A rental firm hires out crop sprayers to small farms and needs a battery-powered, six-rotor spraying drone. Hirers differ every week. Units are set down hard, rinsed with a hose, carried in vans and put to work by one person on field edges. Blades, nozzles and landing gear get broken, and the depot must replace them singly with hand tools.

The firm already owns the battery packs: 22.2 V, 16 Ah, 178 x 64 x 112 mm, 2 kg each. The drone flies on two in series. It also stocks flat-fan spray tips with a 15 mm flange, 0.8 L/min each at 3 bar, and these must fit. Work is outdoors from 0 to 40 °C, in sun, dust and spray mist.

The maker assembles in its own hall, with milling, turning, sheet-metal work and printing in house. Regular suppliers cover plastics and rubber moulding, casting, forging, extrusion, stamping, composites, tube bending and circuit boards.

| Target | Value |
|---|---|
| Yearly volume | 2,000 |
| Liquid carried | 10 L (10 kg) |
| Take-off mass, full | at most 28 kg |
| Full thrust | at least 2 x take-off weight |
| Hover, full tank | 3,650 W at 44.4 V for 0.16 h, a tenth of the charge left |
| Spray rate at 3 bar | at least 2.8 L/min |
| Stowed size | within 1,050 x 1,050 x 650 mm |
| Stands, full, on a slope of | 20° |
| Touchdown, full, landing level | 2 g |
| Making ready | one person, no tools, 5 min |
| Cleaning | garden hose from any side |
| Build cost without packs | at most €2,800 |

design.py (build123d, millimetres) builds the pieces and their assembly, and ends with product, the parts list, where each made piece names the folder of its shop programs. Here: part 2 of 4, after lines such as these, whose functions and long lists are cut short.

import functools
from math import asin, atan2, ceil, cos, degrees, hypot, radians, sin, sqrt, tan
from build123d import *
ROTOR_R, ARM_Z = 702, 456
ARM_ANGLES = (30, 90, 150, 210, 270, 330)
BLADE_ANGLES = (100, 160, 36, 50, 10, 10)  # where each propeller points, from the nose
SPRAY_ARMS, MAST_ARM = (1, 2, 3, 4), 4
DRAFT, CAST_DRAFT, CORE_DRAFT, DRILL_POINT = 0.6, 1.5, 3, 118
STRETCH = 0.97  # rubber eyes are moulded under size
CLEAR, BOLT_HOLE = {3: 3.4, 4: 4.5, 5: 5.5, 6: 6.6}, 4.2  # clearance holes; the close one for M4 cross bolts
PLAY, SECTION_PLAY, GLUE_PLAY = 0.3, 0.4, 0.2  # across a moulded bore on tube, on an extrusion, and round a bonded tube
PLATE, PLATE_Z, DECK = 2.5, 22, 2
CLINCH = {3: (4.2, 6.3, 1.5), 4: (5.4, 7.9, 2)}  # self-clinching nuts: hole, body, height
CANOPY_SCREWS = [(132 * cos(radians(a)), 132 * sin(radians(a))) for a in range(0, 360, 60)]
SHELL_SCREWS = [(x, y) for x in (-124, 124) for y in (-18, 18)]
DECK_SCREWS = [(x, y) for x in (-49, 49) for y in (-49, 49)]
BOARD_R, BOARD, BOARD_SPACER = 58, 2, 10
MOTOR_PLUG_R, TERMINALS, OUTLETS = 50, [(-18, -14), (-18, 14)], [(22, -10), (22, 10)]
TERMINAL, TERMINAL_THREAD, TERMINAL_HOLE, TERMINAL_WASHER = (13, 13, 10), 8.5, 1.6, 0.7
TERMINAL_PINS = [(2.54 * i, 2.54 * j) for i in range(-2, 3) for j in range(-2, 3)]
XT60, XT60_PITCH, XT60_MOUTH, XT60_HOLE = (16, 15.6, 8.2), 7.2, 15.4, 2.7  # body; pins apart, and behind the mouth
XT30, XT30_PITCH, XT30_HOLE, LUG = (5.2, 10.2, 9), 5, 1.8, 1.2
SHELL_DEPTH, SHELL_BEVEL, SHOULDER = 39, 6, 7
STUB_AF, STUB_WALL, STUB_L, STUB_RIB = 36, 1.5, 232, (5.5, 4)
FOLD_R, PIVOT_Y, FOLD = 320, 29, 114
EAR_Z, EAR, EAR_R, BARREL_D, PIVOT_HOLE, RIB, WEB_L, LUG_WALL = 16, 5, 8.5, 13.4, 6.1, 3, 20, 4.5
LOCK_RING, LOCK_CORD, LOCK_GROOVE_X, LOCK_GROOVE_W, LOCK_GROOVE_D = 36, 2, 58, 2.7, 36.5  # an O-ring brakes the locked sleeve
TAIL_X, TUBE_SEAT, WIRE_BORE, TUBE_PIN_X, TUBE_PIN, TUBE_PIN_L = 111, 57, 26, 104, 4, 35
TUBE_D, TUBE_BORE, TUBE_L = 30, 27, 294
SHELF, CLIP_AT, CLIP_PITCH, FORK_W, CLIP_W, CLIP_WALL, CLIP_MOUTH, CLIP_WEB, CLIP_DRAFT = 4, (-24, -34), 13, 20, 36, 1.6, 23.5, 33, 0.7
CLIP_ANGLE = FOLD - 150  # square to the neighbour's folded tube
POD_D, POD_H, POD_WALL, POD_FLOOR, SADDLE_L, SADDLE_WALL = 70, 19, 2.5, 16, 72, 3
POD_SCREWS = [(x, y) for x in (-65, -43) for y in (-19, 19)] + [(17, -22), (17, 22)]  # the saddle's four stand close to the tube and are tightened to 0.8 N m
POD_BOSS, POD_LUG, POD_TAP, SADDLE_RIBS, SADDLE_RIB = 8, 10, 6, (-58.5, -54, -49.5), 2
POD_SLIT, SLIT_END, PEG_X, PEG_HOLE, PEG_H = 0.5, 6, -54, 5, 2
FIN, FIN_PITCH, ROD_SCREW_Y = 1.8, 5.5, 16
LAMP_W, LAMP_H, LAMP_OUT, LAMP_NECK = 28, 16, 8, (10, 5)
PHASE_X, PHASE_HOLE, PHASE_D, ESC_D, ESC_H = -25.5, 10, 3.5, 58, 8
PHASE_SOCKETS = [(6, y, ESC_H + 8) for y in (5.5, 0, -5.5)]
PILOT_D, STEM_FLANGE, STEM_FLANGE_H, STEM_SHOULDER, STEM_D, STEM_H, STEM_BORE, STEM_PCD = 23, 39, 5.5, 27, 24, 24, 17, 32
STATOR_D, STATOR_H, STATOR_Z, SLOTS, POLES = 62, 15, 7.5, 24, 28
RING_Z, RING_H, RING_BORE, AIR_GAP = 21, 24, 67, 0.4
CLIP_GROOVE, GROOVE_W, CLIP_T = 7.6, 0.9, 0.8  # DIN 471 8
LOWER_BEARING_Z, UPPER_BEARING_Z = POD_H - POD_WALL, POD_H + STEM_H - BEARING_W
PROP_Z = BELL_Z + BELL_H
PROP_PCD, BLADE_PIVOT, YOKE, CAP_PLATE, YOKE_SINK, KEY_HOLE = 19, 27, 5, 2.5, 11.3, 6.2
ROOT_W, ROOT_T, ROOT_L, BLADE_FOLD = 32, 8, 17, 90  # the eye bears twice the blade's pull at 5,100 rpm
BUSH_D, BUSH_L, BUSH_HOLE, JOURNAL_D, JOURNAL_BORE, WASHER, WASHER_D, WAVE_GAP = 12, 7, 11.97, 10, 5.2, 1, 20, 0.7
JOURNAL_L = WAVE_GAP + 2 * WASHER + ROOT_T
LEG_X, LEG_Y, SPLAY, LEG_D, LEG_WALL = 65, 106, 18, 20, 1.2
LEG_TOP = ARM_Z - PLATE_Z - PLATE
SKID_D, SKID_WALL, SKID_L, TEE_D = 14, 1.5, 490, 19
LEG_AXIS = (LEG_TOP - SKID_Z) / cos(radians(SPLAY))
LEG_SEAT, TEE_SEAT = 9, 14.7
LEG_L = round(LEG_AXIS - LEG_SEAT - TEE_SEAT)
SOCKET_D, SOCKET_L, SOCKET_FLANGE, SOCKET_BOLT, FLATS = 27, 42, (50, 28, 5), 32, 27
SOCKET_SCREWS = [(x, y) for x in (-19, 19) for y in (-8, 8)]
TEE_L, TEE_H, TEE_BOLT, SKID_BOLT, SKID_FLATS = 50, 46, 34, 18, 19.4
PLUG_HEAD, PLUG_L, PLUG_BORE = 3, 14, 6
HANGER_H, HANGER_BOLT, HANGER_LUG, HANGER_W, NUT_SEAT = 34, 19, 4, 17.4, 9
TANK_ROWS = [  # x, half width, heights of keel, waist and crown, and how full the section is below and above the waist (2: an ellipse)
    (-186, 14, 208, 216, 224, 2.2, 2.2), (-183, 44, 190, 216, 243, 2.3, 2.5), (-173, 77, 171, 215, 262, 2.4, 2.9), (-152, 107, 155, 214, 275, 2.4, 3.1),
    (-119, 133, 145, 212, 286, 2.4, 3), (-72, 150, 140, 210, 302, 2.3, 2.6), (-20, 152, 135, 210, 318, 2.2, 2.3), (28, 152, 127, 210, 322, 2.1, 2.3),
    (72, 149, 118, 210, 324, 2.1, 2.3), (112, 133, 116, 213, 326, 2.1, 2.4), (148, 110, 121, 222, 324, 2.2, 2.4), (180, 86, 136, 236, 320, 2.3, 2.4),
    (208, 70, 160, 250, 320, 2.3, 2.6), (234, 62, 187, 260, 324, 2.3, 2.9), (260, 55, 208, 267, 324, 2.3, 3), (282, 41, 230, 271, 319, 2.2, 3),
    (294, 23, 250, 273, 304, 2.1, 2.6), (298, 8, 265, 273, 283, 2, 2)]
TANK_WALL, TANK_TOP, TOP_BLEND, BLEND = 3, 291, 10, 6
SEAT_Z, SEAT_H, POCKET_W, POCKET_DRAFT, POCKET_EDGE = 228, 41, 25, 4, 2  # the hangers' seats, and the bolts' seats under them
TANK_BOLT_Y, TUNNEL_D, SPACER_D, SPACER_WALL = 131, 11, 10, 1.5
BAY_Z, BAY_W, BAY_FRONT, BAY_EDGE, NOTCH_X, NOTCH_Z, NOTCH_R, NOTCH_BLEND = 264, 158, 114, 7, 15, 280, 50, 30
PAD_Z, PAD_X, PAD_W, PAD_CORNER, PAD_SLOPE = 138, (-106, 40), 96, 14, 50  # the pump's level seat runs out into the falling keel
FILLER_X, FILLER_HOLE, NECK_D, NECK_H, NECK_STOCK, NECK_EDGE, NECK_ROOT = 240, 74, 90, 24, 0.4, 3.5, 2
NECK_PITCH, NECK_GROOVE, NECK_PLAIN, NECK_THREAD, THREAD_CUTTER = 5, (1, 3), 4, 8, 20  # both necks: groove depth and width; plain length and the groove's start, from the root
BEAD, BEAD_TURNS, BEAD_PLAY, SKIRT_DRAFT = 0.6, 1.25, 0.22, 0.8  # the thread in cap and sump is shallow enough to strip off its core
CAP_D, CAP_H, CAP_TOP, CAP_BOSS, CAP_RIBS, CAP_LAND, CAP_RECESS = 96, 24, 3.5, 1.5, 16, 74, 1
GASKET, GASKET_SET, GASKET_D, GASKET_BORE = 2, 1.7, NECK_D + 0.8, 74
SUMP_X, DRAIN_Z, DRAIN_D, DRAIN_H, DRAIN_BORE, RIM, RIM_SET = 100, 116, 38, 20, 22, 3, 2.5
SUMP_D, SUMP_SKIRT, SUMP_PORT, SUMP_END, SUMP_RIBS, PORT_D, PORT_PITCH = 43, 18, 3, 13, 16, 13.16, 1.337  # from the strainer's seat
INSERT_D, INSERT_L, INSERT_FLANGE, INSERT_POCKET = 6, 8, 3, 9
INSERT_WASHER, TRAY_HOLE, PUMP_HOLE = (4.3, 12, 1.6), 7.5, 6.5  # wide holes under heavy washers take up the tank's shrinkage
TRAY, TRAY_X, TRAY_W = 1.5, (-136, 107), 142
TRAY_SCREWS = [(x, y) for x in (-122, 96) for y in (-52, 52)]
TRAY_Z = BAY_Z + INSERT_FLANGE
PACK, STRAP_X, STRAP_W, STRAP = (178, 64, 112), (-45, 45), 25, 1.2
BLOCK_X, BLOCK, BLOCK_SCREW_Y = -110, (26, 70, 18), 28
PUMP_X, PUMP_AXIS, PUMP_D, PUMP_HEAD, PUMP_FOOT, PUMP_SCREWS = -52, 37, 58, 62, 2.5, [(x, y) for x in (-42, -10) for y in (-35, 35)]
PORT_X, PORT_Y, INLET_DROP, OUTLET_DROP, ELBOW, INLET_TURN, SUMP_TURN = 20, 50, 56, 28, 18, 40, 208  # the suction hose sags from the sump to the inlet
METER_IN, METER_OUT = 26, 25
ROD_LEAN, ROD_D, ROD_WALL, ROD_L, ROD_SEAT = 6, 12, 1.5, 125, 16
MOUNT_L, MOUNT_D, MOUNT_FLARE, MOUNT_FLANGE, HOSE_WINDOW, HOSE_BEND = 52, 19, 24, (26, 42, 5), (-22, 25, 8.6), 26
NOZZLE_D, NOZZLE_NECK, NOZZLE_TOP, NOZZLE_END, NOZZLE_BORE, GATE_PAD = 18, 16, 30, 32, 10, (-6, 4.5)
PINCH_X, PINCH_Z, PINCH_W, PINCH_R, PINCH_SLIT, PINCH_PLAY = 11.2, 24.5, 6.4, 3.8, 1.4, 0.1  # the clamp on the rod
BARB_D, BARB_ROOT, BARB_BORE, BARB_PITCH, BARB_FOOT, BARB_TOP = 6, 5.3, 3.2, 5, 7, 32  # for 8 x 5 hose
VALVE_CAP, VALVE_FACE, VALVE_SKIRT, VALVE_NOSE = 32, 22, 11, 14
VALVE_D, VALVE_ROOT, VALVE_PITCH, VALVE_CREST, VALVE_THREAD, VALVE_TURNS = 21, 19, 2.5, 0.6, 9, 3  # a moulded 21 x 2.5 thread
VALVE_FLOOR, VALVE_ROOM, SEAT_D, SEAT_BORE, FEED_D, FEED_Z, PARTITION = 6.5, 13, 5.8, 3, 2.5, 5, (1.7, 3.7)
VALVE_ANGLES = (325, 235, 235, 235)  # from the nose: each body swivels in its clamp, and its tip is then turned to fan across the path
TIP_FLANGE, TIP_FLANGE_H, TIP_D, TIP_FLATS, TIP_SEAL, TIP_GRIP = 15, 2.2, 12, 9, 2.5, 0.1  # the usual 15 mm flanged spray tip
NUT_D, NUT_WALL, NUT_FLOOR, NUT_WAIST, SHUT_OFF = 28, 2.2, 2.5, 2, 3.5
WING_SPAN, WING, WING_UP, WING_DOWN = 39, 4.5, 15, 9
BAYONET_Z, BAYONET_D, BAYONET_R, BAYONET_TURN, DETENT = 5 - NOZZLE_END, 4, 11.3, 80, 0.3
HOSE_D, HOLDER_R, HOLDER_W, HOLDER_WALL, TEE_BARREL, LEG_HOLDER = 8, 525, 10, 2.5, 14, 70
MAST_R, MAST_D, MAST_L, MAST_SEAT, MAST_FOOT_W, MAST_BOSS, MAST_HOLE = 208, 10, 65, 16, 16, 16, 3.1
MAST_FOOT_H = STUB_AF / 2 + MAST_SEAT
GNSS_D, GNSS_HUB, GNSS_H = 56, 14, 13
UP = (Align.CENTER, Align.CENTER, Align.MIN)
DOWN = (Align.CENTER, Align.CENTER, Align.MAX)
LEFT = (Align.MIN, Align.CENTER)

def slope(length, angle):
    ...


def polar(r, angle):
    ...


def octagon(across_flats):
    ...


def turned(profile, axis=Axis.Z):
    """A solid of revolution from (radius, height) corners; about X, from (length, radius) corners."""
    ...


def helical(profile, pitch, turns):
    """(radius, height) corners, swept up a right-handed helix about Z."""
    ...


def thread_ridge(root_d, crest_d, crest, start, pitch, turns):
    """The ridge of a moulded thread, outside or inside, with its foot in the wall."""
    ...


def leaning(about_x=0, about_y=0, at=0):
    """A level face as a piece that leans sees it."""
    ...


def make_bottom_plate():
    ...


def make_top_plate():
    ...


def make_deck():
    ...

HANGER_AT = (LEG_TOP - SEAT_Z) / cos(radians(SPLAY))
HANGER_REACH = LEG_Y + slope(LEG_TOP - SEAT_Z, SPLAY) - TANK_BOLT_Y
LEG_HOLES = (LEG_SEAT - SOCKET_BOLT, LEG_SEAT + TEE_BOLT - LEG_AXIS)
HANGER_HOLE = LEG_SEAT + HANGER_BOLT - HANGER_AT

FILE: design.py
def make_leg_socket():
    wide, deep, thick = SOCKET_FLANGE
    with BuildPart() as part:
        with BuildSketch(Plane.XY.offset(6)):
            RectangleRounded(wide + 0.2, deep + 0.2, 6)
        extrude(amount=-18, taper=1)
        split(bisect_by=leaning(SPLAY, at=-thick), keep=Keep.TOP)
        with BuildSketch(Plane.XY.offset(6)):
            Circle(SOCKET_D / 2 + 0.4)
        extrude(amount=-SOCKET_L - 6, taper=1)
        with BuildSketch(Plane.XY.offset(6)):
            Rectangle(10, FLATS + 2 * slope(SOCKET_BOLT + 6, 1))
        extrude(amount=-SOCKET_L - 6, taper=1)
        split(bisect_by=leaning(SPLAY), keep=Keep.BOTTOM)
        r = LEG_D / 2 + 0.125
        add(turned([(0, 10), (r - 2.4, 10), (r - 1.5, slope(1.5, 90 - DRILL_POINT / 2) - LEG_SEAT), (r, -LEG_SEAT), (r, -SOCKET_L), (0, -SOCKET_L)]), mode=Mode.SUBTRACT)
        with Locations(leaning(SPLAY)), Locations(*SOCKET_SCREWS):
            Cylinder(2, 2 * thick + 1, mode=Mode.SUBTRACT)  # M4
        with Locations(Plane.XZ), Locations((0, -SOCKET_BOLT)):
            Hole(BOLT_HOLE / 2)
    return part.part


def make_leg():
    with BuildPart() as part:
        Cylinder(LEG_D / 2, LEG_L, align=DOWN)
        Hole(LEG_D / 2 - LEG_WALL)
        with Locations(Plane.XZ), Locations(*[(0, z) for z in LEG_HOLES]):
            Hole(BOLT_HOLE / 2)
        with Locations(Plane.YZ), Locations((0, HANGER_HOLE)):
            Hole(BOLT_HOLE / 2)
    return part.part


def tee_bores():
    skid, leg = (SKID_D + PLAY) / 2, (LEG_D + PLAY) / 2
    run = turned([(-TEE_L / 2, 0), (-TEE_L / 2, skid + slope(TEE_L / 2, DRAFT)), (0, skid), (TEE_L / 2, skid + slope(TEE_L / 2, DRAFT)), (TEE_L / 2, 0)], Axis.X)
    with BuildPart() as branch:
        add(turned([(0, 5), (leg - 4, 5), (leg - 1.4, TEE_SEAT), (leg, TEE_SEAT), (leg + slope(TEE_H - TEE_SEAT, DRAFT), TEE_H), (0, TEE_H)]))
        Cylinder(SKID_D / 2 + 1.7, TEE_L, rotation=(0, 90, 0), mode=Mode.SUBTRACT)
    return run, branch.part


def make_skid_tee():
    with BuildPart() as part:
        Cylinder(TEE_D / 2, TEE_L, rotation=(0, 90, 0))
        add(turned([(0, 0), (TEE_D / 2 - 1.5, 0), (LEG_D / 2 + 2.8, TEE_SEAT), (LEG_D / 2 + 2.8, TEE_H), (0, TEE_H)]))
        for x, z, flats in ((0, TEE_BOLT, FLATS), (SKID_BOLT, 0, SKID_FLATS)):
            with BuildSketch(Plane.XZ):
                with Locations((x, z)):
                    Circle(5)
            extrude(amount=flats / 2, both=True, taper=2)
        add(tee_bores(), mode=Mode.SUBTRACT)
        with Locations(Plane.XZ), Locations((0, TEE_BOLT), (SKID_BOLT, 0)):
            Hole(BOLT_HOLE / 2)
    return part.part


def make_skid():
    with BuildPart() as part:
        with BuildSketch(Plane.YZ):
            Circle(SKID_D / 2)
            Circle(SKID_D / 2 - SKID_WALL, mode=Mode.SUBTRACT)
        extrude(amount=SKID_L / 2, both=True)
        with Locations(Plane.XZ), GridLocations(2 * (LEG_X + SKID_BOLT), 0, 2, 1):
            Hole(BOLT_HOLE / 2)
    return part.part


def make_skid_cap():
    """A plug, flush with the tube."""
    r = (SKID_D / 2 - SKID_WALL) / STRETCH
    with BuildPart() as part:
        add(turned([(0, PLUG_HEAD), (SKID_D / 2 - 1.5, PLUG_HEAD), (SKID_D / 2, PLUG_HEAD - 1.5), (SKID_D / 2, 0), (r, 0), (r, 2 - PLUG_L), (r - 0.8, -PLUG_L),
                    (PLUG_BORE / 2, -PLUG_L), (PLUG_BORE / 2 - 0.3, -1), (0, -1)]))
    return part.part


def make_tank_hanger():
    reach = HANGER_REACH * cos(radians(SPLAY)) + 8
    with BuildPart() as part:
        with BuildSketch(Plane.XY.offset(-6)):
            with Locations((0, -reach / 2)):
                RectangleRounded(HANGER_W, reach, 3)
        extrude(amount=HANGER_H + 6, taper=DRAFT)
        with BuildPart(mode=Mode.SUBTRACT) as trough:  # the trough between the two gussets holds the nut, and is filleted except at its seat
            with BuildSketch(Plane.XY.offset(-6)):
                with Locations((0, -reach)):
                    Rectangle(HANGER_W - 2 * RIB - 1, 2 * reach)
            extrude(amount=HANGER_H + 7, taper=-DRAFT)
            split(bisect_by=leaning(SPLAY, at=HANGER_LUG), keep=Keep.TOP)
            seat = trough.part & leaning(SPLAY, at=HANGER_LUG) * Pos(0, -HANGER_REACH) * Box(HANGER_W, NUT_SEAT, RIB + 1, mode=Mode.PRIVATE)
            fillet(trough.faces().sort_by(Axis((0, 0, 0), leaning(SPLAY).z_dir))[0].edges().sort_by(SortBy.LENGTH)[-2:], RIB / 2)
            add(seat)
        split(bisect_by=Plane(origin=(0, -LEG_D / 2, HANGER_H - 2), z_dir=(0, -0.3, 1)), keep=Keep.BOTTOM)
        with BuildSketch(Plane.XY.offset(-6)):
            Circle(SOCKET_D / 2 + 0.2)
        extrude(amount=HANGER_H + 6, taper=DRAFT)
        fillet(part.edges(Select.NEW).filter_by(lambda edge: edge.center().Z > 0), 0.4 * RIB)
        with BuildSketch(Plane.XY.offset(-6)):
            Rectangle(FLATS + 1 + 2 * slope(HANGER_BOLT + 6, DRAFT), 10)
        extrude(amount=HANGER_H + 6, taper=DRAFT)
        split(bisect_by=leaning(SPLAY), keep=Keep.TOP)
        with Locations((0, 0, -6)):
            Cone((LEG_D + PLAY) / 2, (LEG_D + PLAY) / 2 + slope(HANGER_H + 6, DRAFT), HANGER_H + 6, align=UP, mode=Mode.SUBTRACT)
        with Locations(leaning(SPLAY)), Locations((0, -HANGER_REACH)):
            Cylinder(CLEAR[6] / 2, 2 * HANGER_LUG + 1, mode=Mode.SUBTRACT)
        with Locations(Plane.YZ), Locations((0, HANGER_BOLT)):
            Hole(BOLT_HOLE / 2)
    return part.part


# ---------------------------------------------------------------- tank
TANK_BOLTS = [(sx * LEG_X, sy * TANK_BOLT_Y) for sy in (1, -1) for sx in (1, -1)]
PAD_INSERTS = [(PUMP_X + x, y) for x, y in PUMP_SCREWS]
INSERTS = [Pos(x, y, BAY_Z) for x, y in TRAY_SCREWS] + [Pos(x, y, PAD_Z) * Rot(180, 0, 0) for x, y in PAD_INSERTS]
FILLER, DRAIN = Pos(FILLER_X, 0, TANK_TOP), Pos(SUMP_X, 0, DRAIN_Z) * Rot(180, 0, 0)
NECKS = [(FILLER, NECK_D, NECK_H, FILLER_HOLE), (DRAIN, DRAIN_D, DRAIN_H, DRAIN_BORE)]


def skin_point(along, angle):
    """On the tank's skin: along counts the rows, with a smooth curve between them, and the angle runs round from the left waist."""
    k = min(max(round(along), 1), len(TANK_ROWS) - 2)
    t = along - k
    x, half, keel, waist, crown, below, above = (b + t * (c - a) / 2 + t * t * (a - 2 * b + c) / 2 for a, b, c in zip(*TANK_ROWS[k - 1:k + 2]))
    y, z = polar(1, angle)
    full, high = (above, crown - waist) if z > 0 else (below, waist - keel)
    r = (abs(y) ** full + abs(z) ** full) ** (-1 / full)
    return Vector(x, half * r * y, waist + high * r * z)


def tank_section(row, inset):
    """A row's outline, that far under the skin."""
    def under(angle):
        inward = (skin_point(row + 0.01, angle) - skin_point(row - 0.01, angle)).cross(skin_point(row, angle + 0.5) - skin_point(row, angle - 0.5)).normalized()
        if row in (0, len(TANK_ROWS) - 1):  # the ends stay flat
            inward.X = -1 if row else 1
        return skin_point(row, angle) + inward * inset

    halves = []
    for start in (0, 180):
        points = [under(start + angle) for angle in range(0, 181, 15)]
        rise = Vector(0, 0, points[1].Z - points[0].Z)
        halves.append(Edge.make_spline(points, [rise, -rise], parameters=list(range(len(points))), scale=False))
    return Wire(halves)


def neck_form(d, high, inset):
    """A neck as it is moulded: closed, with draft, and with stock for its thread."""
    with BuildPart() as part:
        with Locations((0, 0, high - inset)):
            Cone(d / 2 + NECK_STOCK + 0.1 - inset, d / 2 + 0.1 - inset, high + 10 - inset, align=DOWN)
        fillet(part.edges().sort_by(Axis.Z)[-1], NECK_EDGE - inset)
    return part.part


def insert_pocket(inset):
    """The blind pocket for a heat-set insert, or the unbroken skin of that thickness over it."""
    with BuildPart() as part:
        with Locations((0, 0, 0.5 - inset)):
            Cylinder(INSERT_D / 2 + inset, INSERT_POCKET + 0.5, align=DOWN)
        if inset:
            fillet(part.edges().sort_by(Axis.Z)[0], inset)
    return part.part


@functools.cache
def tank_form(inset):
    """The tank as a solid, or the room that lies inset under its skin."""
    with BuildPart() as top:
        with BuildSketch(Plane.XZ) as side:
            with Locations((0, TANK_TOP - inset)):
                Rectangle(700, 120, align=(Align.CENTER, Align.MIN))
            with Locations((NOTCH_X, NOTCH_Z + NOTCH_R)):
                Circle(NOTCH_R + inset)
            fillet(side.vertices().sort_by_distance((NOTCH_X, NOTCH_Z, 0))[:2], NOTCH_BLEND - inset)
        extrude(amount=200, both=True)
    with BuildPart() as bay:
        with Locations((BAY_FRONT + inset, 0, BAY_Z - inset)):
            Box(400, BAY_W + 2 * inset, 80, align=(Align.MAX, Align.CENTER, Align.MIN))
        fillet(bay.edges(), BAY_EDGE + inset)
    with BuildPart() as pocket:
        with BuildSketch(Plane.XY.offset(SEAT_H / 2 - inset)):
            SlotCenterPoint((0, POCKET_W), (0, 0), POCKET_W + 2 * inset)
        extrude(amount=90, taper=-POCKET_DRAFT)
        fillet(pocket.edges().group_by(Axis.Z)[0], POCKET_EDGE + inset)
    with BuildPart() as pad:
        less = slope(inset, 45 - PAD_SLOPE / 2)
        with BuildSketch(Plane.XY.offset(PAD_Z + inset)), Locations((sum(PAD_X) / 2, 0)):
            RectangleRounded(PAD_X[1] - PAD_X[0] - 2 * less, PAD_W - 2 * less, PAD_CORNER - less)
        extrude(amount=20, taper=-PAD_SLOPE)
    with BuildPart() as part:
        add(Solid.make_loft([tank_section(row, inset) for row in range(len(TANK_ROWS))]))
        add(top.part, mode=Mode.SUBTRACT)
        fillet(part.edges(Select.NEW), TOP_BLEND - inset)
        add(bay.part, mode=Mode.SUBTRACT)
        fillet(part.edges(Select.NEW), BLEND - inset)
        with Locations(*[Pos(x, y, SEAT_Z - SEAT_H / 2) * Rot(0, 0, 0 if y > 0 else 180) * Rot(0, flip, 0) for x, y in TANK_BOLTS for flip in (0, 180)]):
            add(pocket.part, mode=Mode.SUBTRACT)
        fillet(part.edges(Select.NEW), BLEND - inset)
        add(pad.part)
        add([place * neck_form(d, high, inset) for place, d, high, _ in NECKS])
        fillet(part.edges(Select.NEW), NECK_ROOT + inset)
        with Locations(*[(x, y, SEAT_Z - SEAT_H / 2) for x, y in TANK_BOLTS]):
            Cylinder(TUNNEL_D / 2 + inset, SEAT_H + 2, mode=Mode.SUBTRACT)  # the bolts pass through the waist in sealed tunnels
        if inset:
            fillet(part.edges(Select.NEW), inset / 3)  # the melt rounds their roots
        with Locations(*INSERTS):
            add(insert_pocket(inset), mode=Mode.SUBTRACT)
        if inset:
            fillet(part.edges(Select.NEW), inset / 3)
    return part.part


def neck_turns(high):
    """From the groove's start until it has run out over the rim."""
    return round((high - NECK_THREAD) / NECK_PITCH + 0.5)


def make_tank():
    # The necks' threads are milled in the set-ups that open them, as a mould of two halves would not release them
    deep, wide = NECK_GROOVE
    with BuildPart() as part:
        add(tank_form(0))
        add(tank_form(TANK_WALL), mode=Mode.SUBTRACT)
        for place, d, high, bore in NECKS:
            r, low = d / 2, NECK_THREAD - wide / 2
            with Locations(place):
                add(turned([(r, NECK_PLAIN), (r + 2, NECK_PLAIN), (r + 2, high), (r, high)]), mode=Mode.SUBTRACT)
                with Locations((0, 0, high)):
                    Cylinder(bore / 2, 4 * TANK_WALL, mode=Mode.SUBTRACT)
                with Locations((0, r - deep + THREAD_CUTTER / 2, low)):  # where the cutter enters
                    Cylinder(THREAD_CUTTER / 2 - 0.02, wide, align=UP, mode=Mode.SUBTRACT)
            flare = 1.2 * NECK_PITCH / d  # a disc widens the mouth of a helical groove
            groove = helical([(r - deep, low - flare / 3), (r + 0.2, low - 1.2 * flare), (r + 0.2, low + wide + 1.2 * flare), (r - deep, low + wide + flare / 3)], NECK_PITCH, 1)
            for turn in range(neck_turns(high)):
                add(place * Pos(0, 0, turn * NECK_PITCH) * Rot(0, 0, 90) * groove, mode=Mode.SUBTRACT)
    return part.part


def skirt_room(d, skirt):
    """The inside of a screw cap, down from its seal's land."""
    r = d / 2 + BEAD_PLAY
    return turned([(0, 0), (r, 0), (r + slope(skirt, SKIRT_DRAFT), -skirt), (0, -skirt)])


def skirt_thread(d, root):
    """The bead in a screw cap whose land lies that far above the neck's root. It bears on the groove's upper edge, a quarter turn short of the groove's end."""
    r, top = d / 2, NECK_THREAD + NECK_GROOVE[1] / 2 + NECK_PITCH / 4 + NECK_PITCH / d - root
    crest = r - BEAD
    return Rot(0, 0, 180) * helical([(r + 1, top - 3.4), (r + 1, top + 0.4), (crest + 0.1, top - 0.26), (crest, top - 0.7), (crest + 0.15, top - 1.7)], NECK_PITCH, BEAD_TURNS)


def make_filler_cap():
    """From the gasket's land."""
    skirt = CAP_H - CAP_TOP
    with BuildPart() as part:
        with Locations((0, 0, -skirt)):
            Cone(CAP_D / 2 + 0.2, CAP_D / 2 - 0.2, CAP_H, align=UP)
        fillet(part.edges().sort_by(Axis.Z)[-1], 2)
        with BuildSketch(Plane.XY.offset(-skirt)):
            with PolarLocations(CAP_D / 2 - 1.2, CAP_RIBS):
                Circle(2.6)
        extrude(amount=skirt, taper=1.5)
        with BuildSketch(Plane.XY.offset(CAP_TOP)):
            with PolarLocations(24, 6):
                Rectangle(34, 2)
            Circle(8)
        extrude(amount=CAP_BOSS)
        add(skirt_room(NECK_D, skirt), mode=Mode.SUBTRACT)
        add(skirt_thread(NECK_D, NECK_H + GASKET_SET))
        Cylinder(CAP_LAND / 2, CAP_RECESS, align=UP, mode=Mode.SUBTRACT)
        Hole(3)  # for the breather
    return part.part


def make_cap_gasket():
    with BuildPart() as part:
        Cylinder(GASKET_D / 2, GASKET, align=DOWN)
        Hole(GASKET_BORE / 2)
    return part.part


def make_tank_spacer():
    """It takes the bolt's preload off the tank's wall."""
    with BuildPart() as part:
        Cylinder(SPACER_D / 2, SEAT_H, align=DOWN)
        Hole(SPACER_D / 2 - SPACER_WALL)
    return part.part


def make_sump():
    """Drawn like a cap, from the strainer's seat; it screws off the drain neck by hand, with the strainer."""
    r, boss = SUMP_D / 2, PORT_D / 2 + 3.2
    with BuildPart() as part:
        add(turned([(0, -SUMP_SKIRT), (r + 0.4, -SUMP_SKIRT), (r, 1), (r - 1.5, 2.6), (boss + 4, 2.6), (boss + 0.2, SUMP_PORT + 2), (boss, SUMP_END), (0, SUMP_END)]))
        with BuildSketch(Plane.XY.offset(-SUMP_SKIRT)):
            with PolarLocations(r, SUMP_RIBS):
                Rectangle(1.6, 2.4)
        extrude(amount=SUMP_SKIRT, taper=1)
        add(skirt_room(DRAIN_D, SUMP_SKIRT), mode=Mode.SUBTRACT)
        add(skirt_thread(DRAIN_D, DRAIN_H + RIM_SET))
        add(turned([(0, 0), (DRAIN_BORE / 2, 0), (PORT_D / 2, SUMP_PORT), (PORT_D / 2, SUMP_END), (0, SUMP_END)]), mode=Mode.SUBTRACT)
    return part.part


def make_battery_tray():
    with BuildPart() as part:
        with BuildSketch():
            with Locations((sum(TRAY_X) / 2, 0)):
                RectangleRounded(TRAY_X[1] - TRAY_X[0], TRAY_W, 8)
            with Locations(*[(x, side * (PACK[1] + STRAP / 2 + 0.5)) for x in STRAP_X for side in (1, -1)]):
                SlotOverall(STRAP_W + 5, 3, mode=Mode.SUBTRACT)
            for side in (1, -1):
                with Locations((0, side * 28)), GridLocations(16, 0, 9, 1):
                    SlotOverall(44, 5, rotation=side * 60, mode=Mode.SUBTRACT)
        extrude(amount=TRAY)
        with Locations(*TRAY_SCREWS):
            Hole(TRAY_HOLE / 2)
        with Locations((BLOCK_X, 0)), GridLocations(0, 2 * BLOCK_SCREW_Y, 1, 2):
            Hole(CLEAR[3] / 2)
    return part.part


# ---------------------------------------------------------------- drop rods: z runs up the rod
def hose_window():
    with BuildPart() as part:
        with BuildSketch(Plane.YZ), Locations((0, HOSE_WINDOW[0])):
            SlotOverall(*HOSE_WINDOW[1:], rotation=90)
        extrude(amount=-MOUNT_FLARE, taper=-1)
    return part.part


def mount_pocket(grow=0):
    seat = ROD_SEAT - MOUNT_L
    return turned([(0, 3), (MOUNT_FLARE / 2 - 2.8 + grow, 3), (MOUNT_D / 2 - 3 + grow, -15), (ROD_D / 2 - 1 + grow, seat), (0, seat)])


def make_rod_mount():
    """The hose comes in by its window and runs on down inside the rod, which stays dry."""
    r, seat, socket = MOUNT_D / 2, ROD_SEAT - MOUNT_L, (ROD_D + GLUE_PLAY) / 2
    with BuildPart() as part:
        with BuildSketch(Plane.XY.offset(2)):
            RectangleRounded(*MOUNT_FLANGE[:2], 9)
        extrude(amount=-MOUNT_FLANGE[2] - 4, taper=1)
        split(bisect_by=leaning(about_y=-ROD_LEAN, at=-MOUNT_FLANGE[2]), keep=Keep.TOP)
        add(turned([(0, 2), (MOUNT_FLARE / 2, 2), (MOUNT_FLARE / 2 - 0.2, -4), (r, -16), (r - 0.8, -MOUNT_L), (0, -MOUNT_L)]))
        split(bisect_by=leaning(about_y=-ROD_LEAN), keep=Keep.BOTTOM)
        add(mount_pocket(), mode=Mode.SUBTRACT)
        add(turned([(0, seat), (socket, seat), (socket + slope(ROD_SEAT, DRAFT), -MOUNT_L), (0, -MOUNT_L)]), mode=Mode.SUBTRACT)
        add(hose_window(), mode=Mode.SUBTRACT)
        with Locations(leaning(about_y=-ROD_LEAN)), GridLocations(0, 2 * ROD_SCREW_Y, 1, 2):
            Cylinder(CLEAR[3] / 2, 2 * MOUNT_FLANGE[2] + 1, mode=Mode.SUBTRACT)
    return part.part


def make_drop_rod():
    with BuildPart() as part:
        Cylinder(ROD_D / 2, ROD_L, align=DOWN)
        Hole(ROD_D / 2 - ROD_WALL)
    return part.part


PORTS = [(SEAT_BORE, 0, 3), (FEED_D, FEED_Z, 0)]  # drilled from the valve's side: size, height, end
LEDGE = TIP_FLANGE_H + TIP_SEAL + NOZZLE_END + BAYONET_Z + BAYONET_D / 2


def barb_shank():
    """The part of the hose barb that is moulded in, from its foot up; a groove anchors it."""
    r, seat = BARB_D / 2 + 0.25, NOZZLE_TOP - ROD_SEAT
    return [(r, BARB_FOOT), (r, BARB_FOOT + 2), (r - 0.75, BARB_FOOT + 2), (r - 0.75, seat - 2), (r, seat - 2), (r, seat)]


def pinch_slit():
    with BuildPart() as part:
        with BuildSketch(Plane.XY.offset(NOZZLE_TOP - ROD_SEAT + 3)):
            Rectangle(VALVE_FACE, PINCH_SLIT, align=LEFT)
        extrude(amount=4 * ROD_SEAT, taper=-DRAFT)
    return part.part


def make_nozzle_body():
    """One screw pinches it on the rod; slackened, it draws off with the hose's end. The liquid goes from the barb out into the ring room, lifts the valve's diaphragm, and comes back down the seat, under the partition."""
    r, bore, seat, socket = NOZZLE_D / 2, NOZZLE_BORE / 2, NOZZLE_TOP - ROD_SEAT, (ROD_D + PINCH_PLAY) / 2
    draft, boss = slope(VALVE_FACE - VALVE_FLOOR, DRAFT), VALVE_ROOT / 2
    with BuildPart() as part:
        add(turned([(0, NOZZLE_TOP), (NOZZLE_NECK / 2, NOZZLE_TOP), (NOZZLE_NECK / 2, 16 - NOZZLE_END), (r, 12 - NOZZLE_END), (r, 1 - NOZZLE_END), (r - 1, -NOZZLE_END), (0, -NOZZLE_END)]))
        add(turned([(0, 0), (0, r - 2), (VALVE_FLOOR - 1, boss), (VALVE_FACE, boss), (VALVE_FACE, 0)], Axis.X))
        add(thread_ridge(VALVE_ROOT, VALVE_D, VALVE_CREST, VALVE_FACE - VALVE_THREAD, VALVE_PITCH, VALVE_TURNS), rotation=(0, 90, 0))
        with BuildSketch(Plane.YZ), Locations((0, GATE_PAD[0])):
            Circle(GATE_PAD[1] / 2)
        extrude(amount=-r)
        with BuildSketch(Plane.XZ), Locations((0, BAYONET_Z)):
            Circle(BAYONET_D / 2 + slope(r, DRAFT))
        extrude(amount=BAYONET_R, both=True, taper=DRAFT)
        with BuildSketch(Plane.XZ):
            SlotCenterPoint((PINCH_X / 2, PINCH_Z), (PINCH_X, PINCH_Z), 2 * PINCH_R)
        extrude(amount=PINCH_W / 2, both=True, taper=1)
        add(turned([(0, seat), (socket, seat), (socket, NOZZLE_TOP), (0, NOZZLE_TOP)]), mode=Mode.SUBTRACT)  # a seat without draft: the slit lets it off its core
        add(pinch_slit(), mode=Mode.SUBTRACT)
        with Locations(Plane.XZ), Locations((PINCH_X, PINCH_Z)):
            Hole(CLEAR[3] / 2)
        add(turned([(0, PARTITION[1]), (BARB_BORE / 2, PARTITION[1]), (BARB_BORE / 2, BARB_FOOT), *barb_shank(), (0, seat)]), mode=Mode.SUBTRACT)
        add(turned([(0, PARTITION[0]), (bore - slope(NOZZLE_END, 1), PARTITION[0]), (bore, -NOZZLE_END), (0, -NOZZLE_END)]), mode=Mode.SUBTRACT)
        add(turned([(VALVE_FLOOR, SEAT_D / 2 + draft), (VALVE_FLOOR, VALVE_ROOM / 2), (VALVE_FACE, VALVE_ROOM / 2 + draft), (VALVE_FACE, SEAT_D / 2)], Axis.X), mode=Mode.SUBTRACT)
        for d, z, end in PORTS:
            with Locations((end, 0, z)):
                Cylinder(d / 2, VALVE_FACE, rotation=(0, 90, 0), align=UP, mode=Mode.SUBTRACT)
    return part.part


def bayonet_tracks():
    """The room under the cap's two ledges; each ends at a stop."""
    high, inner, outer = NUT_FLOOR + LEDGE, TIP_FLANGE / 2 + 0.9, NUT_D / 2 - NUT_WALL + 0.2
    stop = -BAYONET_D / 2 - slope(high, SHUT_OFF)
    with BuildPart() as part:
        with BuildSketch(Plane.XY.offset(-NUT_FLOOR)), PolarLocations(0, 2):
            Polygon((stop, 0.4), polar(NUT_D, 88 - BAYONET_TURN), (stop, NUT_D), align=None)
        extrude(amount=high, taper=SHUT_OFF)
        add(turned([(inner, -NUT_FLOOR), (outer, -NUT_FLOOR), (outer - slope(high, 1), LEDGE), (inner + slope(high, SHUT_OFF), LEDGE)]), mode=Mode.INTERSECT)
    return part.part

def make_nozzle_nut():
    """A winged quarter-turn cap, from the seat of the tip's flange. The tip's seal clamps the tip, and holds the body's pegs behind two detents."""
    high, r = LEDGE + NUT_FLOOR, NUT_D / 2
    with BuildPart() as wings:
        with BuildSketch(Plane.YZ):
            for rise, keep in ((WING_UP, Align.MIN), (WING_DOWN, Align.MAX)):
                with BuildSketch(), Locations((0, NUT_WAIST)):
                    Ellipse(WING_SPAN / 2, rise)
                    Rectangle(WING_SPAN, high - NUT_WAIST, align=(Align.CENTER, keep), mode=Mode.INTERSECT)
        extrude(amount=WING, both=True)
        with BuildSketch(Plane.XZ):
            Polygon((-WING / 2, NUT_WAIST), (0.8 - WING / 2, -WING_UP), (WING / 2 - 0.8, -WING_UP), (WING / 2, NUT_WAIST), (WING / 2 - 0.6, WING_UP), (0.6 - WING / 2, WING_UP), align=None)
        extrude(amount=WING_SPAN, both=True, mode=Mode.INTERSECT)
        add(turned([(0, -NUT_FLOOR), (r - NUT_WALL + 0.4, -NUT_FLOOR), (r - 1, -WING_UP), (0, -WING_UP)]), mode=Mode.SUBTRACT)
    with BuildPart() as part:
        add(turned([(0, -NUT_FLOOR), (r - 0.6, -NUT_FLOOR), (r + 0.2, NUT_WAIST), (r - 0.1, high - 1), (r - 1, high), (0, high)]))
        add(wings.part)
        with BuildSketch():  # the way in for the pegs
            Circle(NUT_D / 2 - NUT_WALL - 0.2)
            with BuildSketch(mode=Mode.INTERSECT):
                Circle(NOZZLE_D / 2 + 0.15)
                with PolarLocations(0, 2):
                    Polygon((0, 0), polar(NUT_D, -62), polar(NUT_D, 106 - BAYONET_TURN), align=None)
        extrude(amount=high, taper=-1, mode=Mode.SUBTRACT)
        with BuildSketch():  # a collar centres the tip's flange and its seal
            Circle(NOZZLE_D / 2 + 0.3)
            Circle(TIP_FLANGE / 2 + 0.05, mode=Mode.SUBTRACT)
        extrude(amount=TIP_FLANGE_H + TIP_SEAL - 0.7, taper=1)
        add(bayonet_tracks(), mode=Mode.SUBTRACT)
        with PolarLocations(0, 2), Locations((1.4, BAYONET_R - 0.4, LEDGE + 1 - DETENT)):
            Cylinder(1, 3, rotation=(90, 0, 0))
        Cylinder((TIP_D - TIP_GRIP) / 2, NUT_FLOOR, align=DOWN, mode=Mode.SUBTRACT)  # the tip is pushed in, and stays in the cap when that is taken off
    return part.part


# ---------------------------------------------------------------- GNSS mast
def make_mast_foot():
    face, draft = Plane.YZ.offset(-MAST_FOOT_W / 2), slope(MAST_FOOT_W / 2, DRAFT)
    with BuildPart() as part:
        with BuildSketch(face):
            add(octagon(STUB_AF + 7))
            Rectangle(MAST_BOSS + 2 * draft, MAST_FOOT_H + draft, align=(Align.CENTER, Align.MIN))
        extrude(amount=MAST_FOOT_W, taper=DRAFT)
        extrude(face * octagon(STUB_AF + PLAY), amount=MAST_FOOT_W, taper=-DRAFT, mode=Mode.SUBTRACT)
        Cylinder((MAST_D + GLUE_PLAY) / 2, 2 * MAST_FOOT_H, align=UP, mode=Mode.SUBTRACT)
        with Locations((0, 0, MAST_FOOT_H - MAST_SEAT / 2)):
            Cylinder(MAST_HOLE / 2, MAST_BOSS, rotation=(-90, 0, 0), align=UP, mode=Mode.SUBTRACT)
    return part.part


MAST_HOLES = (MAST_SEAT / 2, MAST_L - MAST_SEAT / 2)


def make_mast():
    """Its two cross holes lie in one plane, so their screws set the compass to the nose."""
    with BuildPart() as part:
        Cylinder(MAST_D / 2, MAST_L, align=UP)
        with Locations(Plane.XZ), Locations(*[(0, z) for z in MAST_HOLES]):
            Hole(1.5)  # M3
    return part.part


# ---------------------------------------------------------------- bought pieces
def screw(d, length, head, high, key, button=False):
    with BuildPart() as part:
        crown = [(head / 2, 0.15 * high), (0.42 * head, 0.6 * high), (0.26 * head, high)] if button else [(head / 2, 0.9 * high), (0.45 * head, high)]
        add(turned([(0, -length), (0.38 * d, -length), (d / 2, 0.12 * d - length), (d / 2, 0), (head / 2, 0), *crown, (0, high)]))
        with BuildSketch(Plane.XY.offset(high)):
            RegularPolygon(key / 2, 6, major_radius=False)
        extrude(amount=-0.55 * high, mode=Mode.SUBTRACT)
    return part.part


def cap_screw(d, length):  # ISO 4762
    return screw(d, length, {3: 5.5, 4: 7, 5: 8.5, 6: 10}[d], d, {3: 2.5, 4: 3, 5: 4, 6: 5}[d])


def button_screw(d, length):  # ISO 7380
    return screw(d, length, 1.9 * d if d < 6 else 10.5, 0.55 * d, {3: 2, 4: 2.5, 6: 4}[d], button=True)


def make_blade_bolt():  # ISO 10642 M5 x 25, class 10.9
    with BuildPart() as part:
        add(turned([(0, -25), (2, -25), (2.5, -24.5), (2.5, -3.1), (5.6, 0), (0, 0)]))
        with BuildSketch():
            RegularPolygon(1.5, 6, major_radius=False)
        extrude(amount=-1.9, mode=Mode.SUBTRACT)
    return part.part


def hexagon(d, flats, high, collar=0):
    with BuildPart() as part:
        with BuildSketch():
            RegularPolygon(flats / 2, 6, major_radius=False)
        extrude(amount=high)
        if collar:
            with Locations((0, 0, high)):
                Cone(0.47 * flats, 0.4 * flats, collar, align=UP)
        Hole(d / 2)
    return part.part


def lock_nut(d):  # ISO 10511
    return hexagon(d, *{3: (5.5, 2.4, 1.6), 4: (7, 3.2, 1.8), 5: (8, 4.7, 1.5), 6: (10, 5.2, 1.8)}[d])


def ring(bore, outside, high):
    with BuildPart() as part:
        Cylinder(outside / 2, high, align=UP)
        Hole(bore / 2)
    return part.part


def block(size, corner, edge=0):
    with BuildPart() as part:
        with BuildSketch():
            RectangleRounded(*size[:2], corner)
        extrude(amount=size[2])
        if edge:
            chamfer(part.edges().group_by(Axis.Z)[-1], edge)
    return part.part


def clinch_nut(d):
    hole, body, high = CLINCH[d]
    return turned([(d / 2, -0.9), (hole / 2, -0.9), (hole / 2, 0), (body / 2, 0), (body / 2, high), (d / 2, high)])


def pin(d, length):
    r = d / 2
    return turned([(0, 0), (0.8 * r, 0), (r, 0.2 * r), (r, length - 0.2 * r), (0.8 * r, length), (0, length)])


def make_lock_ring():
    with BuildPart() as part:
        Torus((LOCK_RING + LOCK_CORD) / 2, LOCK_CORD / 2)
    return part.part


def make_arm_tube():
    """Along x, from its seat in the knuckle. Both cross holes are drilled in one jig."""
    with BuildPart() as part:
        with BuildSketch(Plane.YZ):
            Circle(TUBE_D / 2)
            Circle(TUBE_BORE / 2, mode=Mode.SUBTRACT)
        extrude(amount=TUBE_L)
        for x, d in ((TUBE_PIN_X, TUBE_PIN), (ROTOR_R - FOLD_R + PEG_X, PEG_HOLE)):
            with Locations((x - TUBE_SEAT, 0)):
                Hole(d / 2)
    return part.part


def make_shaft_clip():  # DIN 471 8
    with BuildPart() as part:
        with BuildSketch():
            with Locations((-0.35, 0)):
                Circle(CLIP_GROOVE / 2 + 1.15)
            with Locations((5.2, 0)):
                RectangleRounded(3.6, 5.6, 1)
            Circle(CLIP_GROOVE / 2, mode=Mode.SUBTRACT)
            Rectangle(8, 0.8, align=LEFT, mode=Mode.SUBTRACT)
            with Locations((5.5, 0)), GridLocations(0, 3.2, 1, 2):
                Circle(0.6, mode=Mode.SUBTRACT)
        extrude(amount=CLIP_T)
    return part.part


def make_stator():
    with BuildPart() as part:
        with BuildSketch():
            Circle(STATOR_D / 2)
            Circle(STATOR_D / 2 - 1.5, mode=Mode.SUBTRACT)
            Circle(20.5)
            Circle(STEM_D / 2, mode=Mode.SUBTRACT)
            with PolarLocations(16.2, 6):
                Circle(2.5, mode=Mode.SUBTRACT)
        extrude(amount=STATOR_H)
        with Locations((0, 0, STATOR_H / 2)), PolarLocations(24.9, SLOTS):
            Box(9.4, 4.8, STATOR_H + 4)
    return part.part


def make_magnet_ring():
    inner = STATOR_D / 2 + AIR_GAP
    with BuildPart() as part:
        add(ring(RING_BORE, POD_D, RING_H))
        with Locations((0, 0, POD_H + STATOR_Z + STATOR_H / 2 - RING_Z)), PolarLocations(inner + 1.2, POLES):
            Box(2.4, 5.6, STATOR_H)
    return part.part


def make_speed_controller():
    with BuildPart() as part:
        with BuildSketch():
            Circle(ESC_D / 2)
            with Locations(*POD_SCREWS[4:]):
                Circle(POD_BOSS - 1, mode=Mode.SUBTRACT)
            with Locations((ESC_D / 2, 0)):
                Rectangle(8, ESC_D, mode=Mode.SUBTRACT)
        extrude(amount=ESC_H - 2)
        with Locations((2, 0)):
            Box(20, 28, ESC_H + 6, align=UP)
        with Locations(*PHASE_SOCKETS):  # for the phase wires' bullet plugs
            Cylinder(2.5, 5.5, rotation=(0, 90, 0), align=UP)
    return part.part


def make_pod_lamp():
    with BuildPart() as part:
        with Locations((POD_D / 2, 0, -LAMP_H / 2)):
            Box(2 * LAMP_OUT, LAMP_W, LAMP_H)
        fillet(part.edges().group_by(Axis.X)[-1], 4)
        Cylinder(POD_D / 2 + 0.05, 2 * LAMP_H, mode=Mode.SUBTRACT)
        with Locations((POD_D / 2 - 1.5, 0)):
            Box(6, *LAMP_NECK, align=DOWN)
        with Locations((POD_D / 2 - 4.8, 0)):
            Box(1.8, LAMP_NECK[0] + 4, LAMP_NECK[1] + 2, align=DOWN)
    return part.part


def make_motor_socket():
    """Keyed, open toward +x."""
    with BuildPart() as part:
        Box(*XT60, align=UP)
        with Locations((XT60[0] / 2, 0, XT60[2] / 2)):
            add(plug_nose(XT60, 7), mode=Mode.SUBTRACT)
        with Locations((XT60[0] / 2 - XT60_MOUTH, 0, XT60[2] / 2)), GridLocations(0, XT60_PITCH, 1, 2):
            Cylinder(XT60_HOLE / 2 - 0.1, XT60[2] / 2 + BOARD + 1, align=DOWN)
    return part.part


def make_outlet_plug():
    with BuildPart() as part:
        add(block((*XT30[:2], 2 * XT30[2]), 1))
        with GridLocations(0, XT30_PITCH, 1, 2):
            Cylinder(XT30_HOLE / 2 - 0.1, BOARD + 1, align=DOWN)
    return part.part


def plug_nose(size, length, grip=0):
    y, z = size[1] / 2 - 1 + grip, size[2] / 2 - 1 + grip
    with BuildPart() as part:
        with BuildSketch(Plane.YZ):
            Polygon((-y, -z), (y - 1.5, -z), (y, 1.5 - z), (y, z - 1.5), (y - 1.5, z), (-y, z), align=None)
        extrude(amount=-length)
    return part.part


def plug(size, length, nose):
    with BuildPart() as part:
        Box(length, *size[1:], align=(Align.MIN, Align.CENTER, Align.CENTER))
        add(plug_nose(size, nose, 0.02))
    return part.part


def make_power_terminal():
    with BuildPart() as part:
        Box(*TERMINAL, align=UP)
        with Locations(*TERMINAL_PINS):
            Box(1, 1, BOARD + 1, align=DOWN)
        with Locations((0, 0, TERMINAL[2])):
            Hole(3, TERMINAL_THREAD)  # M6
    return part.part


def make_cable_lug():
    with BuildPart() as part:
        with BuildSketch():
            Circle(6)
            with Locations((-7, 0)):
                Rectangle(14, 9)
            Circle(3.2, mode=Mode.SUBTRACT)
        extrude(amount=LUG)
        with Locations((-16, 0, 4.5)):
            Cylinder(4.5, 12, rotation=(0, 90, 0))
    return part.part


def grommet(hole, wall, bore, spots=((0, 0),), lip=2):
    r = hole / 2
    with BuildPart() as part:
        add(turned([(0, -lip), (r + lip, -lip), (r + lip, 0), (r, 0), (r, wall), (r + 0.4 * lip, wall), (r, wall + 0.75 * lip), (0, wall + 0.75 * lip)]))
        with Locations(*spots):
            Hole(bore / 2)
    return part.part


def make_status_lamp():
    return turned([(0, -5), (4.5, -5), (7, -2.5), (7, 0), (3, 0), (3, 5), (0, 5)])


def make_gnss_head():
    """The screw in its hub points to the nose."""
    r, hub, socket = GNSS_D / 2, MAST_BOSS / 2, (MAST_D + 0.1) / 2
    with BuildPart() as part:
        disc = [(hub, 0), (11, 2), (r - 6, 3.5), (r, 6.5), (r, 10), (r - 8, GNSS_H), (0, GNSS_H)]
        add(turned([(socket, 0), (hub, 0), *[(x, GNSS_HUB + z) for x, z in disc], (0, MAST_SEAT), (socket, MAST_SEAT)]))
        fillet(part.edges().filter_by(GeomType.CIRCLE).filter_by(lambda e: e.radius > r - 1), 1.5)
        with Locations((0, hub - 1, MAST_SEAT / 2)):
            Cylinder(3.2, 1, rotation=(-90, 0, 0), align=UP)
        with Locations((0, 0, MAST_SEAT / 2)):
            Cylinder(MAST_HOLE / 2, MAST_BOSS, rotation=(-90, 0, 0), align=UP, mode=Mode.SUBTRACT)
    return part.part


def make_tank_insert():
    # It is pressed hot into its pocket, and the melt closes round its knurl of 6.5, which is left off
    return turned([(2, INSERT_FLANGE), (6, INSERT_FLANGE), (6, 0), (INSERT_D / 2, 0), (INSERT_D / 2, 0.8 - INSERT_L), (INSERT_D / 2 - 0.3, -INSERT_L), (2, -INSERT_L)])


def make_hose_barb():
    r, seat = barb_shank()[-1]
    teeth = [corner for k in (3, 2, 1) for corner in ((BARB_D / 2, BARB_TOP - k * BARB_PITCH), (BARB_ROOT / 2, BARB_TOP - (k - 1) * BARB_PITCH))]
    return turned([(BARB_BORE / 2, BARB_FOOT), *barb_shank()[:-1], (r, seat + 2), *teeth, (BARB_BORE / 2, BARB_TOP)])


def make_breather():
    neck = CAP_TOP + CAP_BOSS - CAP_RECESS
    return turned([(0.75, -3), (2.8, -3), (3.8, -0.6), (3.8, 0), (3.1, 0), (3.1, neck), (7.5, neck), (7.5, neck + 3), (6, neck + 4.5), (0.75, neck + 4.5)])


def make_strainer():
    """A mesh cone in a rubber rim, which is pushed into the sump and is its seal."""
    r, rim = DRAIN_BORE / 2 - 0.7, DRAIN_D / 2 + 0.4
    with BuildPart() as part:
        add(turned([(r - 1, 0), (rim, 0), (rim, RIM), (r, RIM), (r - 2, 40), (0, 40), (0, 39), (r - 3, 39)]))
        with Locations((0, 0, 22)), PolarLocations(r, 6):
            Box(8, 4, 30, mode=Mode.SUBTRACT)
    return part.part


def push_in(d, length, start=0):
    """A push-in port for hose of diameter d, along +z: barrel and release collar."""
    r = d / 2 + 3
    return turned([(0, start), (r, start), (r, length - 3), (r - 1.5, length - 3), (r - 1.5, length - 1.5), (r, length - 1.5), (r, length), (0, length)])


def fitting(ports, d):
    """Push-in ports that meet at the origin; each is (turn from +z, length)."""
    with BuildPart() as part:
        Sphere(d / 2 + 3.2)
        for turn, length in ports:
            add(Rot(*turn) * push_in(d, length))
        Sphere(d / 2 - 0.9, mode=Mode.SUBTRACT)
        for turn, length in ports:
            add(Rot(*turn) * turned([(0, 0), (d / 2 - 1.2, 0), (d / 2 - 1.2, length - 10), (d / 2, length - 10), (d / 2, length), (0, length)]), mode=Mode.SUBTRACT)
    return part.part


def make_pump_elbow():
    return fitting([((0, 0, 0), ELBOW), ((0, 90, 0), ELBOW)], 12)


def make_hose_tee():
    return fitting([((0, 0, 0), 24), ((0, 90, 0), ELBOW), ((0, -90, 0), ELBOW)], HOSE_D)


def make_outlet_elbow():
    with BuildPart() as part:
        with Locations((0, 0, -ELBOW)):
            Sphere(9.2)
            add(Rot(0, 90, 0) * push_in(12, ELBOW + 4))
            Cylinder(7, ELBOW, align=UP)
        with BuildSketch():
            RegularPolygon(8.5, 6, major_radius=False)
        extrude(amount=-5)
        Cylinder(PORT_D / 2, 8, align=UP)
        with Locations((0, 0, -ELBOW)):
            Sphere(4.8, mode=Mode.SUBTRACT)
            Cylinder(4.5, 2 * ELBOW, align=UP, mode=Mode.SUBTRACT)
            Cylinder(4.5, 2 * ELBOW, rotation=(0, 90, 0), align=UP, mode=Mode.SUBTRACT)
        with Locations((ELBOW - 8, 0, -ELBOW)):
            Cylinder(6, ELBOW, rotation=(0, 90, 0), align=UP, mode=Mode.SUBTRACT)
    return part.part


def make_rod_inlet():
    return fitting([((0, 90, 0), ELBOW), ((0, -90, 0), ELBOW)], HOSE_D)


def make_pump():
    with BuildPart() as part:
        with BuildSketch(Plane.XY.offset(-INSERT_FLANGE)):
            with Locations((-26, 0)):
                RectangleRounded(48, 84, 7)
            with Locations(*PUMP_SCREWS):
                Circle(PUMP_HOLE / 2, mode=Mode.SUBTRACT)
        extrude(amount=-PUMP_FOOT)
        with Locations((-26, 0, -INSERT_FLANGE)):
            Box(44, 30, PUMP_AXIS / 2, align=DOWN)
        with Locations((0, 0, -PUMP_AXIS)):
            add(turned([(-64, 0), (-64, PUMP_D / 2 - 10), (-61, PUMP_D / 2 - 4), (-54, PUMP_D / 2), (0, PUMP_D / 2), (0, 0)], Axis.X))
        with BuildSketch(Plane.YZ):
            with Locations((0, -PUMP_AXIS)):
                RectangleRounded(PUMP_HEAD, PUMP_HEAD, 14)
        extrude(amount=36)
        with BuildSketch(Plane.YZ.offset(36)):  # the pressure switch
            with Locations((0, 5 - PUMP_AXIS)):
                RectangleRounded(42, 40, 8)
        extrude(amount=23, taper=10)
        with BuildSketch(Plane.YZ.offset(36)):  # the head's screws
            with Locations((0, -PUMP_AXIS)), GridLocations(PUMP_HEAD - 14, PUMP_HEAD - 14, 2, 2):
                Circle(2.7)
        extrude(amount=2)
        with BuildSketch(Plane.XY.offset(-PUMP_AXIS - PUMP_HEAD / 2)):  # the valve cover
            with Locations((18, 0)):
                RectangleRounded(26, 24, 6)
        extrude(amount=-1.5)
        for side, drop in ((-1, INLET_DROP), (1, OUTLET_DROP)):
            with Locations((PORT_X, 0, -drop)):
                Cylinder(6, PORT_Y - ELBOW + 10, rotation=(-90 * side, 0, 0), align=UP)
        with Locations((0, 0, -PUMP_AXIS)):
            add(turned([(-64, 0), (-64, 4.05), (-52, 4.05), (-52, 14), (-12, 14), (-12, 4.05), (2, 4.05), (2, 12), (14, 12), (14, 0)], Axis.X), mode=Mode.SUBTRACT)
    return part.part


def make_pump_rotor():
    with BuildPart() as part:
        add(turned([(-63.5, 0), (-63.5, 4), (-50, 4), (-50, 13.5), (-14, 13.5), (-14, 4), (4, 4), (4, 0)], Axis.X))
        with Locations((8, 0, 1.2)):
            Cylinder(9.5, 8, rotation=(0, 90, 0))  # the eccentric that rocks the diaphragm
    return part.part


def make_flow_meter():
    """It lies in the hose run: a 12 mm stem for the pump's elbow, and an 8 mm stem for the tee."""
    with BuildPart() as part:
        Cylinder(14, 20)
        add(turned([(-METER_IN, 0), (-METER_IN, 6), (0, 6), (0, HOSE_D / 2), (METER_OUT, HOSE_D / 2), (METER_OUT, 0)], Axis.X))
        Cylinder(2.8, 2 * METER_IN, rotation=(0, 90, 0), mode=Mode.SUBTRACT)
    return part.part


def make_pack():
    with BuildPart() as part:
        Box(*PACK, align=UP)
        fillet(part.edges(), 5)
    return part.part


def make_pack_strap():
    high = PACK[2] + TRAY
    with BuildPart() as part:
        with BuildSketch(Plane.YZ) as loop:
            with Locations((0, high / 2)):
                Rectangle(2 * PACK[1], high)
            fillet(loop.vertices().group_by(Axis.Y)[-1], 5)
            inside = loop.sketch_local
            offset(amount=STRAP)
            add(inside, mode=Mode.SUBTRACT)
        extrude(amount=STRAP_W / 2, both=True)
    return part.part


PACK_PLUG, PLUG_Y = (0, 20, 11), 12


def make_pack_socket():
    with BuildPart() as part:
        add(block(BLOCK, 4, 1))
        with Locations(*[Pos(-BLOCK[0] / 2, y, BLOCK[2] / 2) * Rot(0, 0, 180) for y in (-PLUG_Y, PLUG_Y)]):
            add(plug_nose(PACK_PLUG, 12), mode=Mode.SUBTRACT)
        with GridLocations(0, 2 * BLOCK_SCREW_Y, 1, 2):
            Cylinder(1.5, 9, align=UP, mode=Mode.SUBTRACT)
    return part.part


def make_drip_valve():
    """Diaphragm, spring and knurled cap in one. The diaphragm's rim is clamped on the boss; its middle is drawn lifted off the seat, as when spraying."""
    r, out = (VALVE_D + PLAY) / 2, VALVE_CAP / 2
    with BuildPart() as part:
        add(turned([(0, 1.3), (4.5, 1.3), (VALVE_ROOM / 2, 0), (r, 0), (r, -VALVE_SKIRT), (out - 2, -VALVE_SKIRT), (out, 2 - VALVE_SKIRT), (out, 1), (out - 2, 4), (8, 7),
                    (6, VALVE_NOSE - 2), (4, VALVE_NOSE), (0, VALVE_NOSE)]), rotation=(0, 0, 90))
        add(thread_ridge(2 * r, VALVE_ROOT + PLAY, VALVE_CREST + PLAY, VALVE_PITCH / 2 - VALVE_THREAD, VALVE_PITCH, VALVE_TURNS - 1))  # without play at its flanks
        with PolarLocations(out, 16):
            Box(1.4, 1.6, 2 * VALVE_SKIRT, mode=Mode.SUBTRACT)
    return part.part


def make_spray_tip():
    r = TIP_D / 2
    with BuildPart() as part:
        add(turned([(0.8, -8), (r - 1.5, -8), (r, -6), (r, 0), (TIP_FLANGE / 2, 0), (TIP_FLANGE / 2, TIP_FLANGE_H), (3, TIP_FLANGE_H), (3, -3), (0.8, -5)]))
        with Locations((0, 0, -NUT_FLOOR - 0.5)), GridLocations(0, TIP_FLATS + TIP_D, 1, 2):
            Box(TIP_D, TIP_D, 8, align=DOWN, mode=Mode.SUBTRACT)
        with BuildSketch(Plane.YZ):  # the fan lies along the flats
            Polygon((-1.2, -8), (1.2, -8), (0, -5.5), align=None)
        extrude(amount=r, both=True, mode=Mode.SUBTRACT)
    return part.part


if __name__ == "__main__":
    SIX, FOUR = range(6), range(4)
    FLIP, ALONG = Rot(180, 0, 0), Rot(0, 90, 0)
    hub = Pos(0, 0, ARM_Z)
    top_face, deck_face, board_face = (hub * Pos(0, 0, z) for z in (PLATE_Z + PLATE, PLATE_Z + PLATE + DECK, BOARD_SPACER + BOARD - PLATE_Z))
    floor_face, under_face, belly = (hub * Pos(0, 0, -z) for z in (PLATE_Z, PLATE_Z + PLATE, SHELL_DEPTH))
    arms = [hub * Rot(0, 0, a) for a in ARM_ANGLES]
    folds = [arm * Pos(FOLD_R, 0) for arm in arms]
    clips = [fold * Pos(*CLIP_AT) * Rot(0, 0, CLIP_ANGLE) for fold in folds]
    pods = [arm * Pos(ROTOR_R, 0) for arm in arms]
    props = [Pos(pod.position) * Pos(0, 0, PROP_Z) * Rot(0, 0, a) for pod, a in zip(pods, BLADE_ANGLES)]
    pivots = [prop * Rot(0, 0, turn) * Pos(BLADE_PIVOT, 0) for prop in props for turn in (0, 180)]
    bearings = [pod * Pos(0, 0, z) for pod in pods for z in (LOWER_BEARING_Z, UPPER_BEARING_Z)]
    ROOT_Z, CAP_Z = YOKE + WAVE_GAP + WASHER + ROOT_T / 2, YOKE + JOURNAL_L
    sockets = [board_face * Rot(0, 0, a) * Pos(MOTOR_PLUG_R, 0) for a in ARM_ANGLES]
    outlets = [board_face * Pos(x, y) for x, y in OUTLETS]
    lug_face = board_face * Pos(0, 0, TERMINAL[2])
    CORNERS = [(sx, sy) for sy in (1, -1) for sx in (1, -1)]
    legs = [Pos(sx * LEG_X, sy * LEG_Y, LEG_TOP) * Rot(0, 0, 90 - 90 * sy) * Rot(SPLAY, 0, 0) for sx, sy in CORNERS]
    hangers = [leg * Pos(0, 0, -HANGER_AT) for leg in legs]
    tees = [leg * Pos(0, 0, -LEG_AXIS) for leg in legs]
    skids = [tees[0] * Pos(-LEG_X, 0), tees[2] * Pos(LEG_X, 0)]
    ACROSS = Rot(-90, 0, 0)
    leg_bolts = [place * ACROSS for leg, tee in zip(legs, tees) for place in (leg * Pos(0, 0, -SOCKET_BOLT), tee * Pos(0, 0, TEE_BOLT))]
    hanger_bolts = [hanger * Pos(0, 0, HANGER_BOLT) * Rot(0, 90 * sx * sy, 0) for hanger, (sx, sy) in zip(hangers, CORNERS)]
    skid_bolts = [tee * Pos(sx * sy * SKID_BOLT, 0) * ACROSS for tee, (sx, sy) in zip(tees, CORNERS)]
    leg_holders = [leg * Pos(0, 0, -LEG_HOLDER) * Rot(0, 0, -90) for leg in legs[1::2]]
    side_tees = [leg * Pos(0, -(LEG_D + STRETCH * TEE_BARREL) / 2 - HOLDER_WALL, 15 - LEG_HOLDER) * FLIP for leg in legs[1::2]]
    pump, sump = Pos(PUMP_X, 0, PAD_Z), DRAIN * Pos(0, 0, DRAIN_H + RIM_SET)
    meter = pump * Pos(PORT_X + ELBOW - 10 + METER_IN, PORT_Y, -OUTLET_DROP)
    elbows = [pump * Pos(PORT_X, side * PORT_Y, -drop) * Rot(90 * side, 0, turn) for side, drop, turn in ((-1, INLET_DROP, INLET_TURN), (1, OUTLET_DROP, 0))]
    main_tee = meter * Pos(METER_OUT + 14, 0) * Rot(0, -90, 0) * Rot(0, 0, 90)
    outlet = sump * Pos(0, 0, SUMP_END) * FLIP * Rot(0, 0, SUMP_TURN)
    tray = Pos(0, 0, TRAY_Z)
    cap = FILLER * Pos(0, 0, NECK_H + GASKET_SET)
    pack_socket = tray * Pos(BLOCK_X, 0, TRAY)
    mounts = [pods[k] * Pos(0, 0, -POD_H) for k in SPRAY_ARMS]
    rods = [mount * Rot(0, -ROD_LEAN, 0) for mount in mounts]
    inlets = [arms[k] * Pos(HOLDER_R, 0, -(TUBE_D + STRETCH * TEE_BARREL) / 2 - HOLDER_WALL) for k in SPRAY_ARMS]
    nozzles = [rod * Pos(0, 0, 2 * ROD_SEAT - MOUNT_L - ROD_L - NOZZLE_TOP) * Rot(0, 0, a - ARM_ANGLES[k]) for rod, a, k in zip(rods, VALVE_ANGLES, SPRAY_ARMS)]
    tips = [nozzle * Pos(0, 0, -NOZZLE_END - TIP_SEAL - TIP_FLANGE_H) for nozzle in nozzles]
    pinches = [nozzle * Pos(PINCH_X, 0, PINCH_Z) * ACROSS for nozzle in nozzles]
    mast = arms[MAST_ARM] * Pos(MAST_R, 0)
    mast_end = mast * Pos(0, 0, STUB_AF / 2)
    gnss = mast_end * Pos(0, 0, MAST_L - MAST_SEAT)
    FC_AT, FC, PMU_AT, PMU, RX_AT, RX = (8, 0), (54, 40, 15), (8, 44), (42, 30, 12), (8, -44), (42, 26, 11)

    m3x6, m3x8, m3x10, m3x12 = (cap_screw(3, n) for n in (6, 8, 10, 12))
    m4x8, m4x25, m4x35, m4x55 = (cap_screw(4, n) for n in (8, 25, 35, 55))
    b3x6, b3x8, b3x12 = (button_screw(3, n) for n in (6, 8, 12))
    nut3, nut4, nut5, nut6 = (lock_nut(d) for d in (3, 4, 5, 6))

    def copies(piece, places):
        return [place * piece for place in places]

    def spots(faces, points, z=0, turn=Rot()):
        return [face * Pos(x, y, z) * turn for face in faces for x, y in points]

    ONE = [(0, 0)]
    washers = spots([tray], TRAY_SCREWS, TRAY) + spots([pump], PUMP_SCREWS, -INSERT_FLANGE - PUMP_FOOT, FLIP)
    assembly = Compound(children=[
        under_face * make_bottom_plate(),  # Bottom plate-1
        hub * Pos(0, 0, PLATE_Z) * make_top_plate(),  # Top plate-1
        top_face * make_deck(),  # Deck-1
        *copies(clinch_nut(3), spots([floor_face], SHELL_SCREWS) + spots([hub], CANOPY_SCREWS + DECK_SCREWS, PLATE_Z, FLIP)),  # Press nut
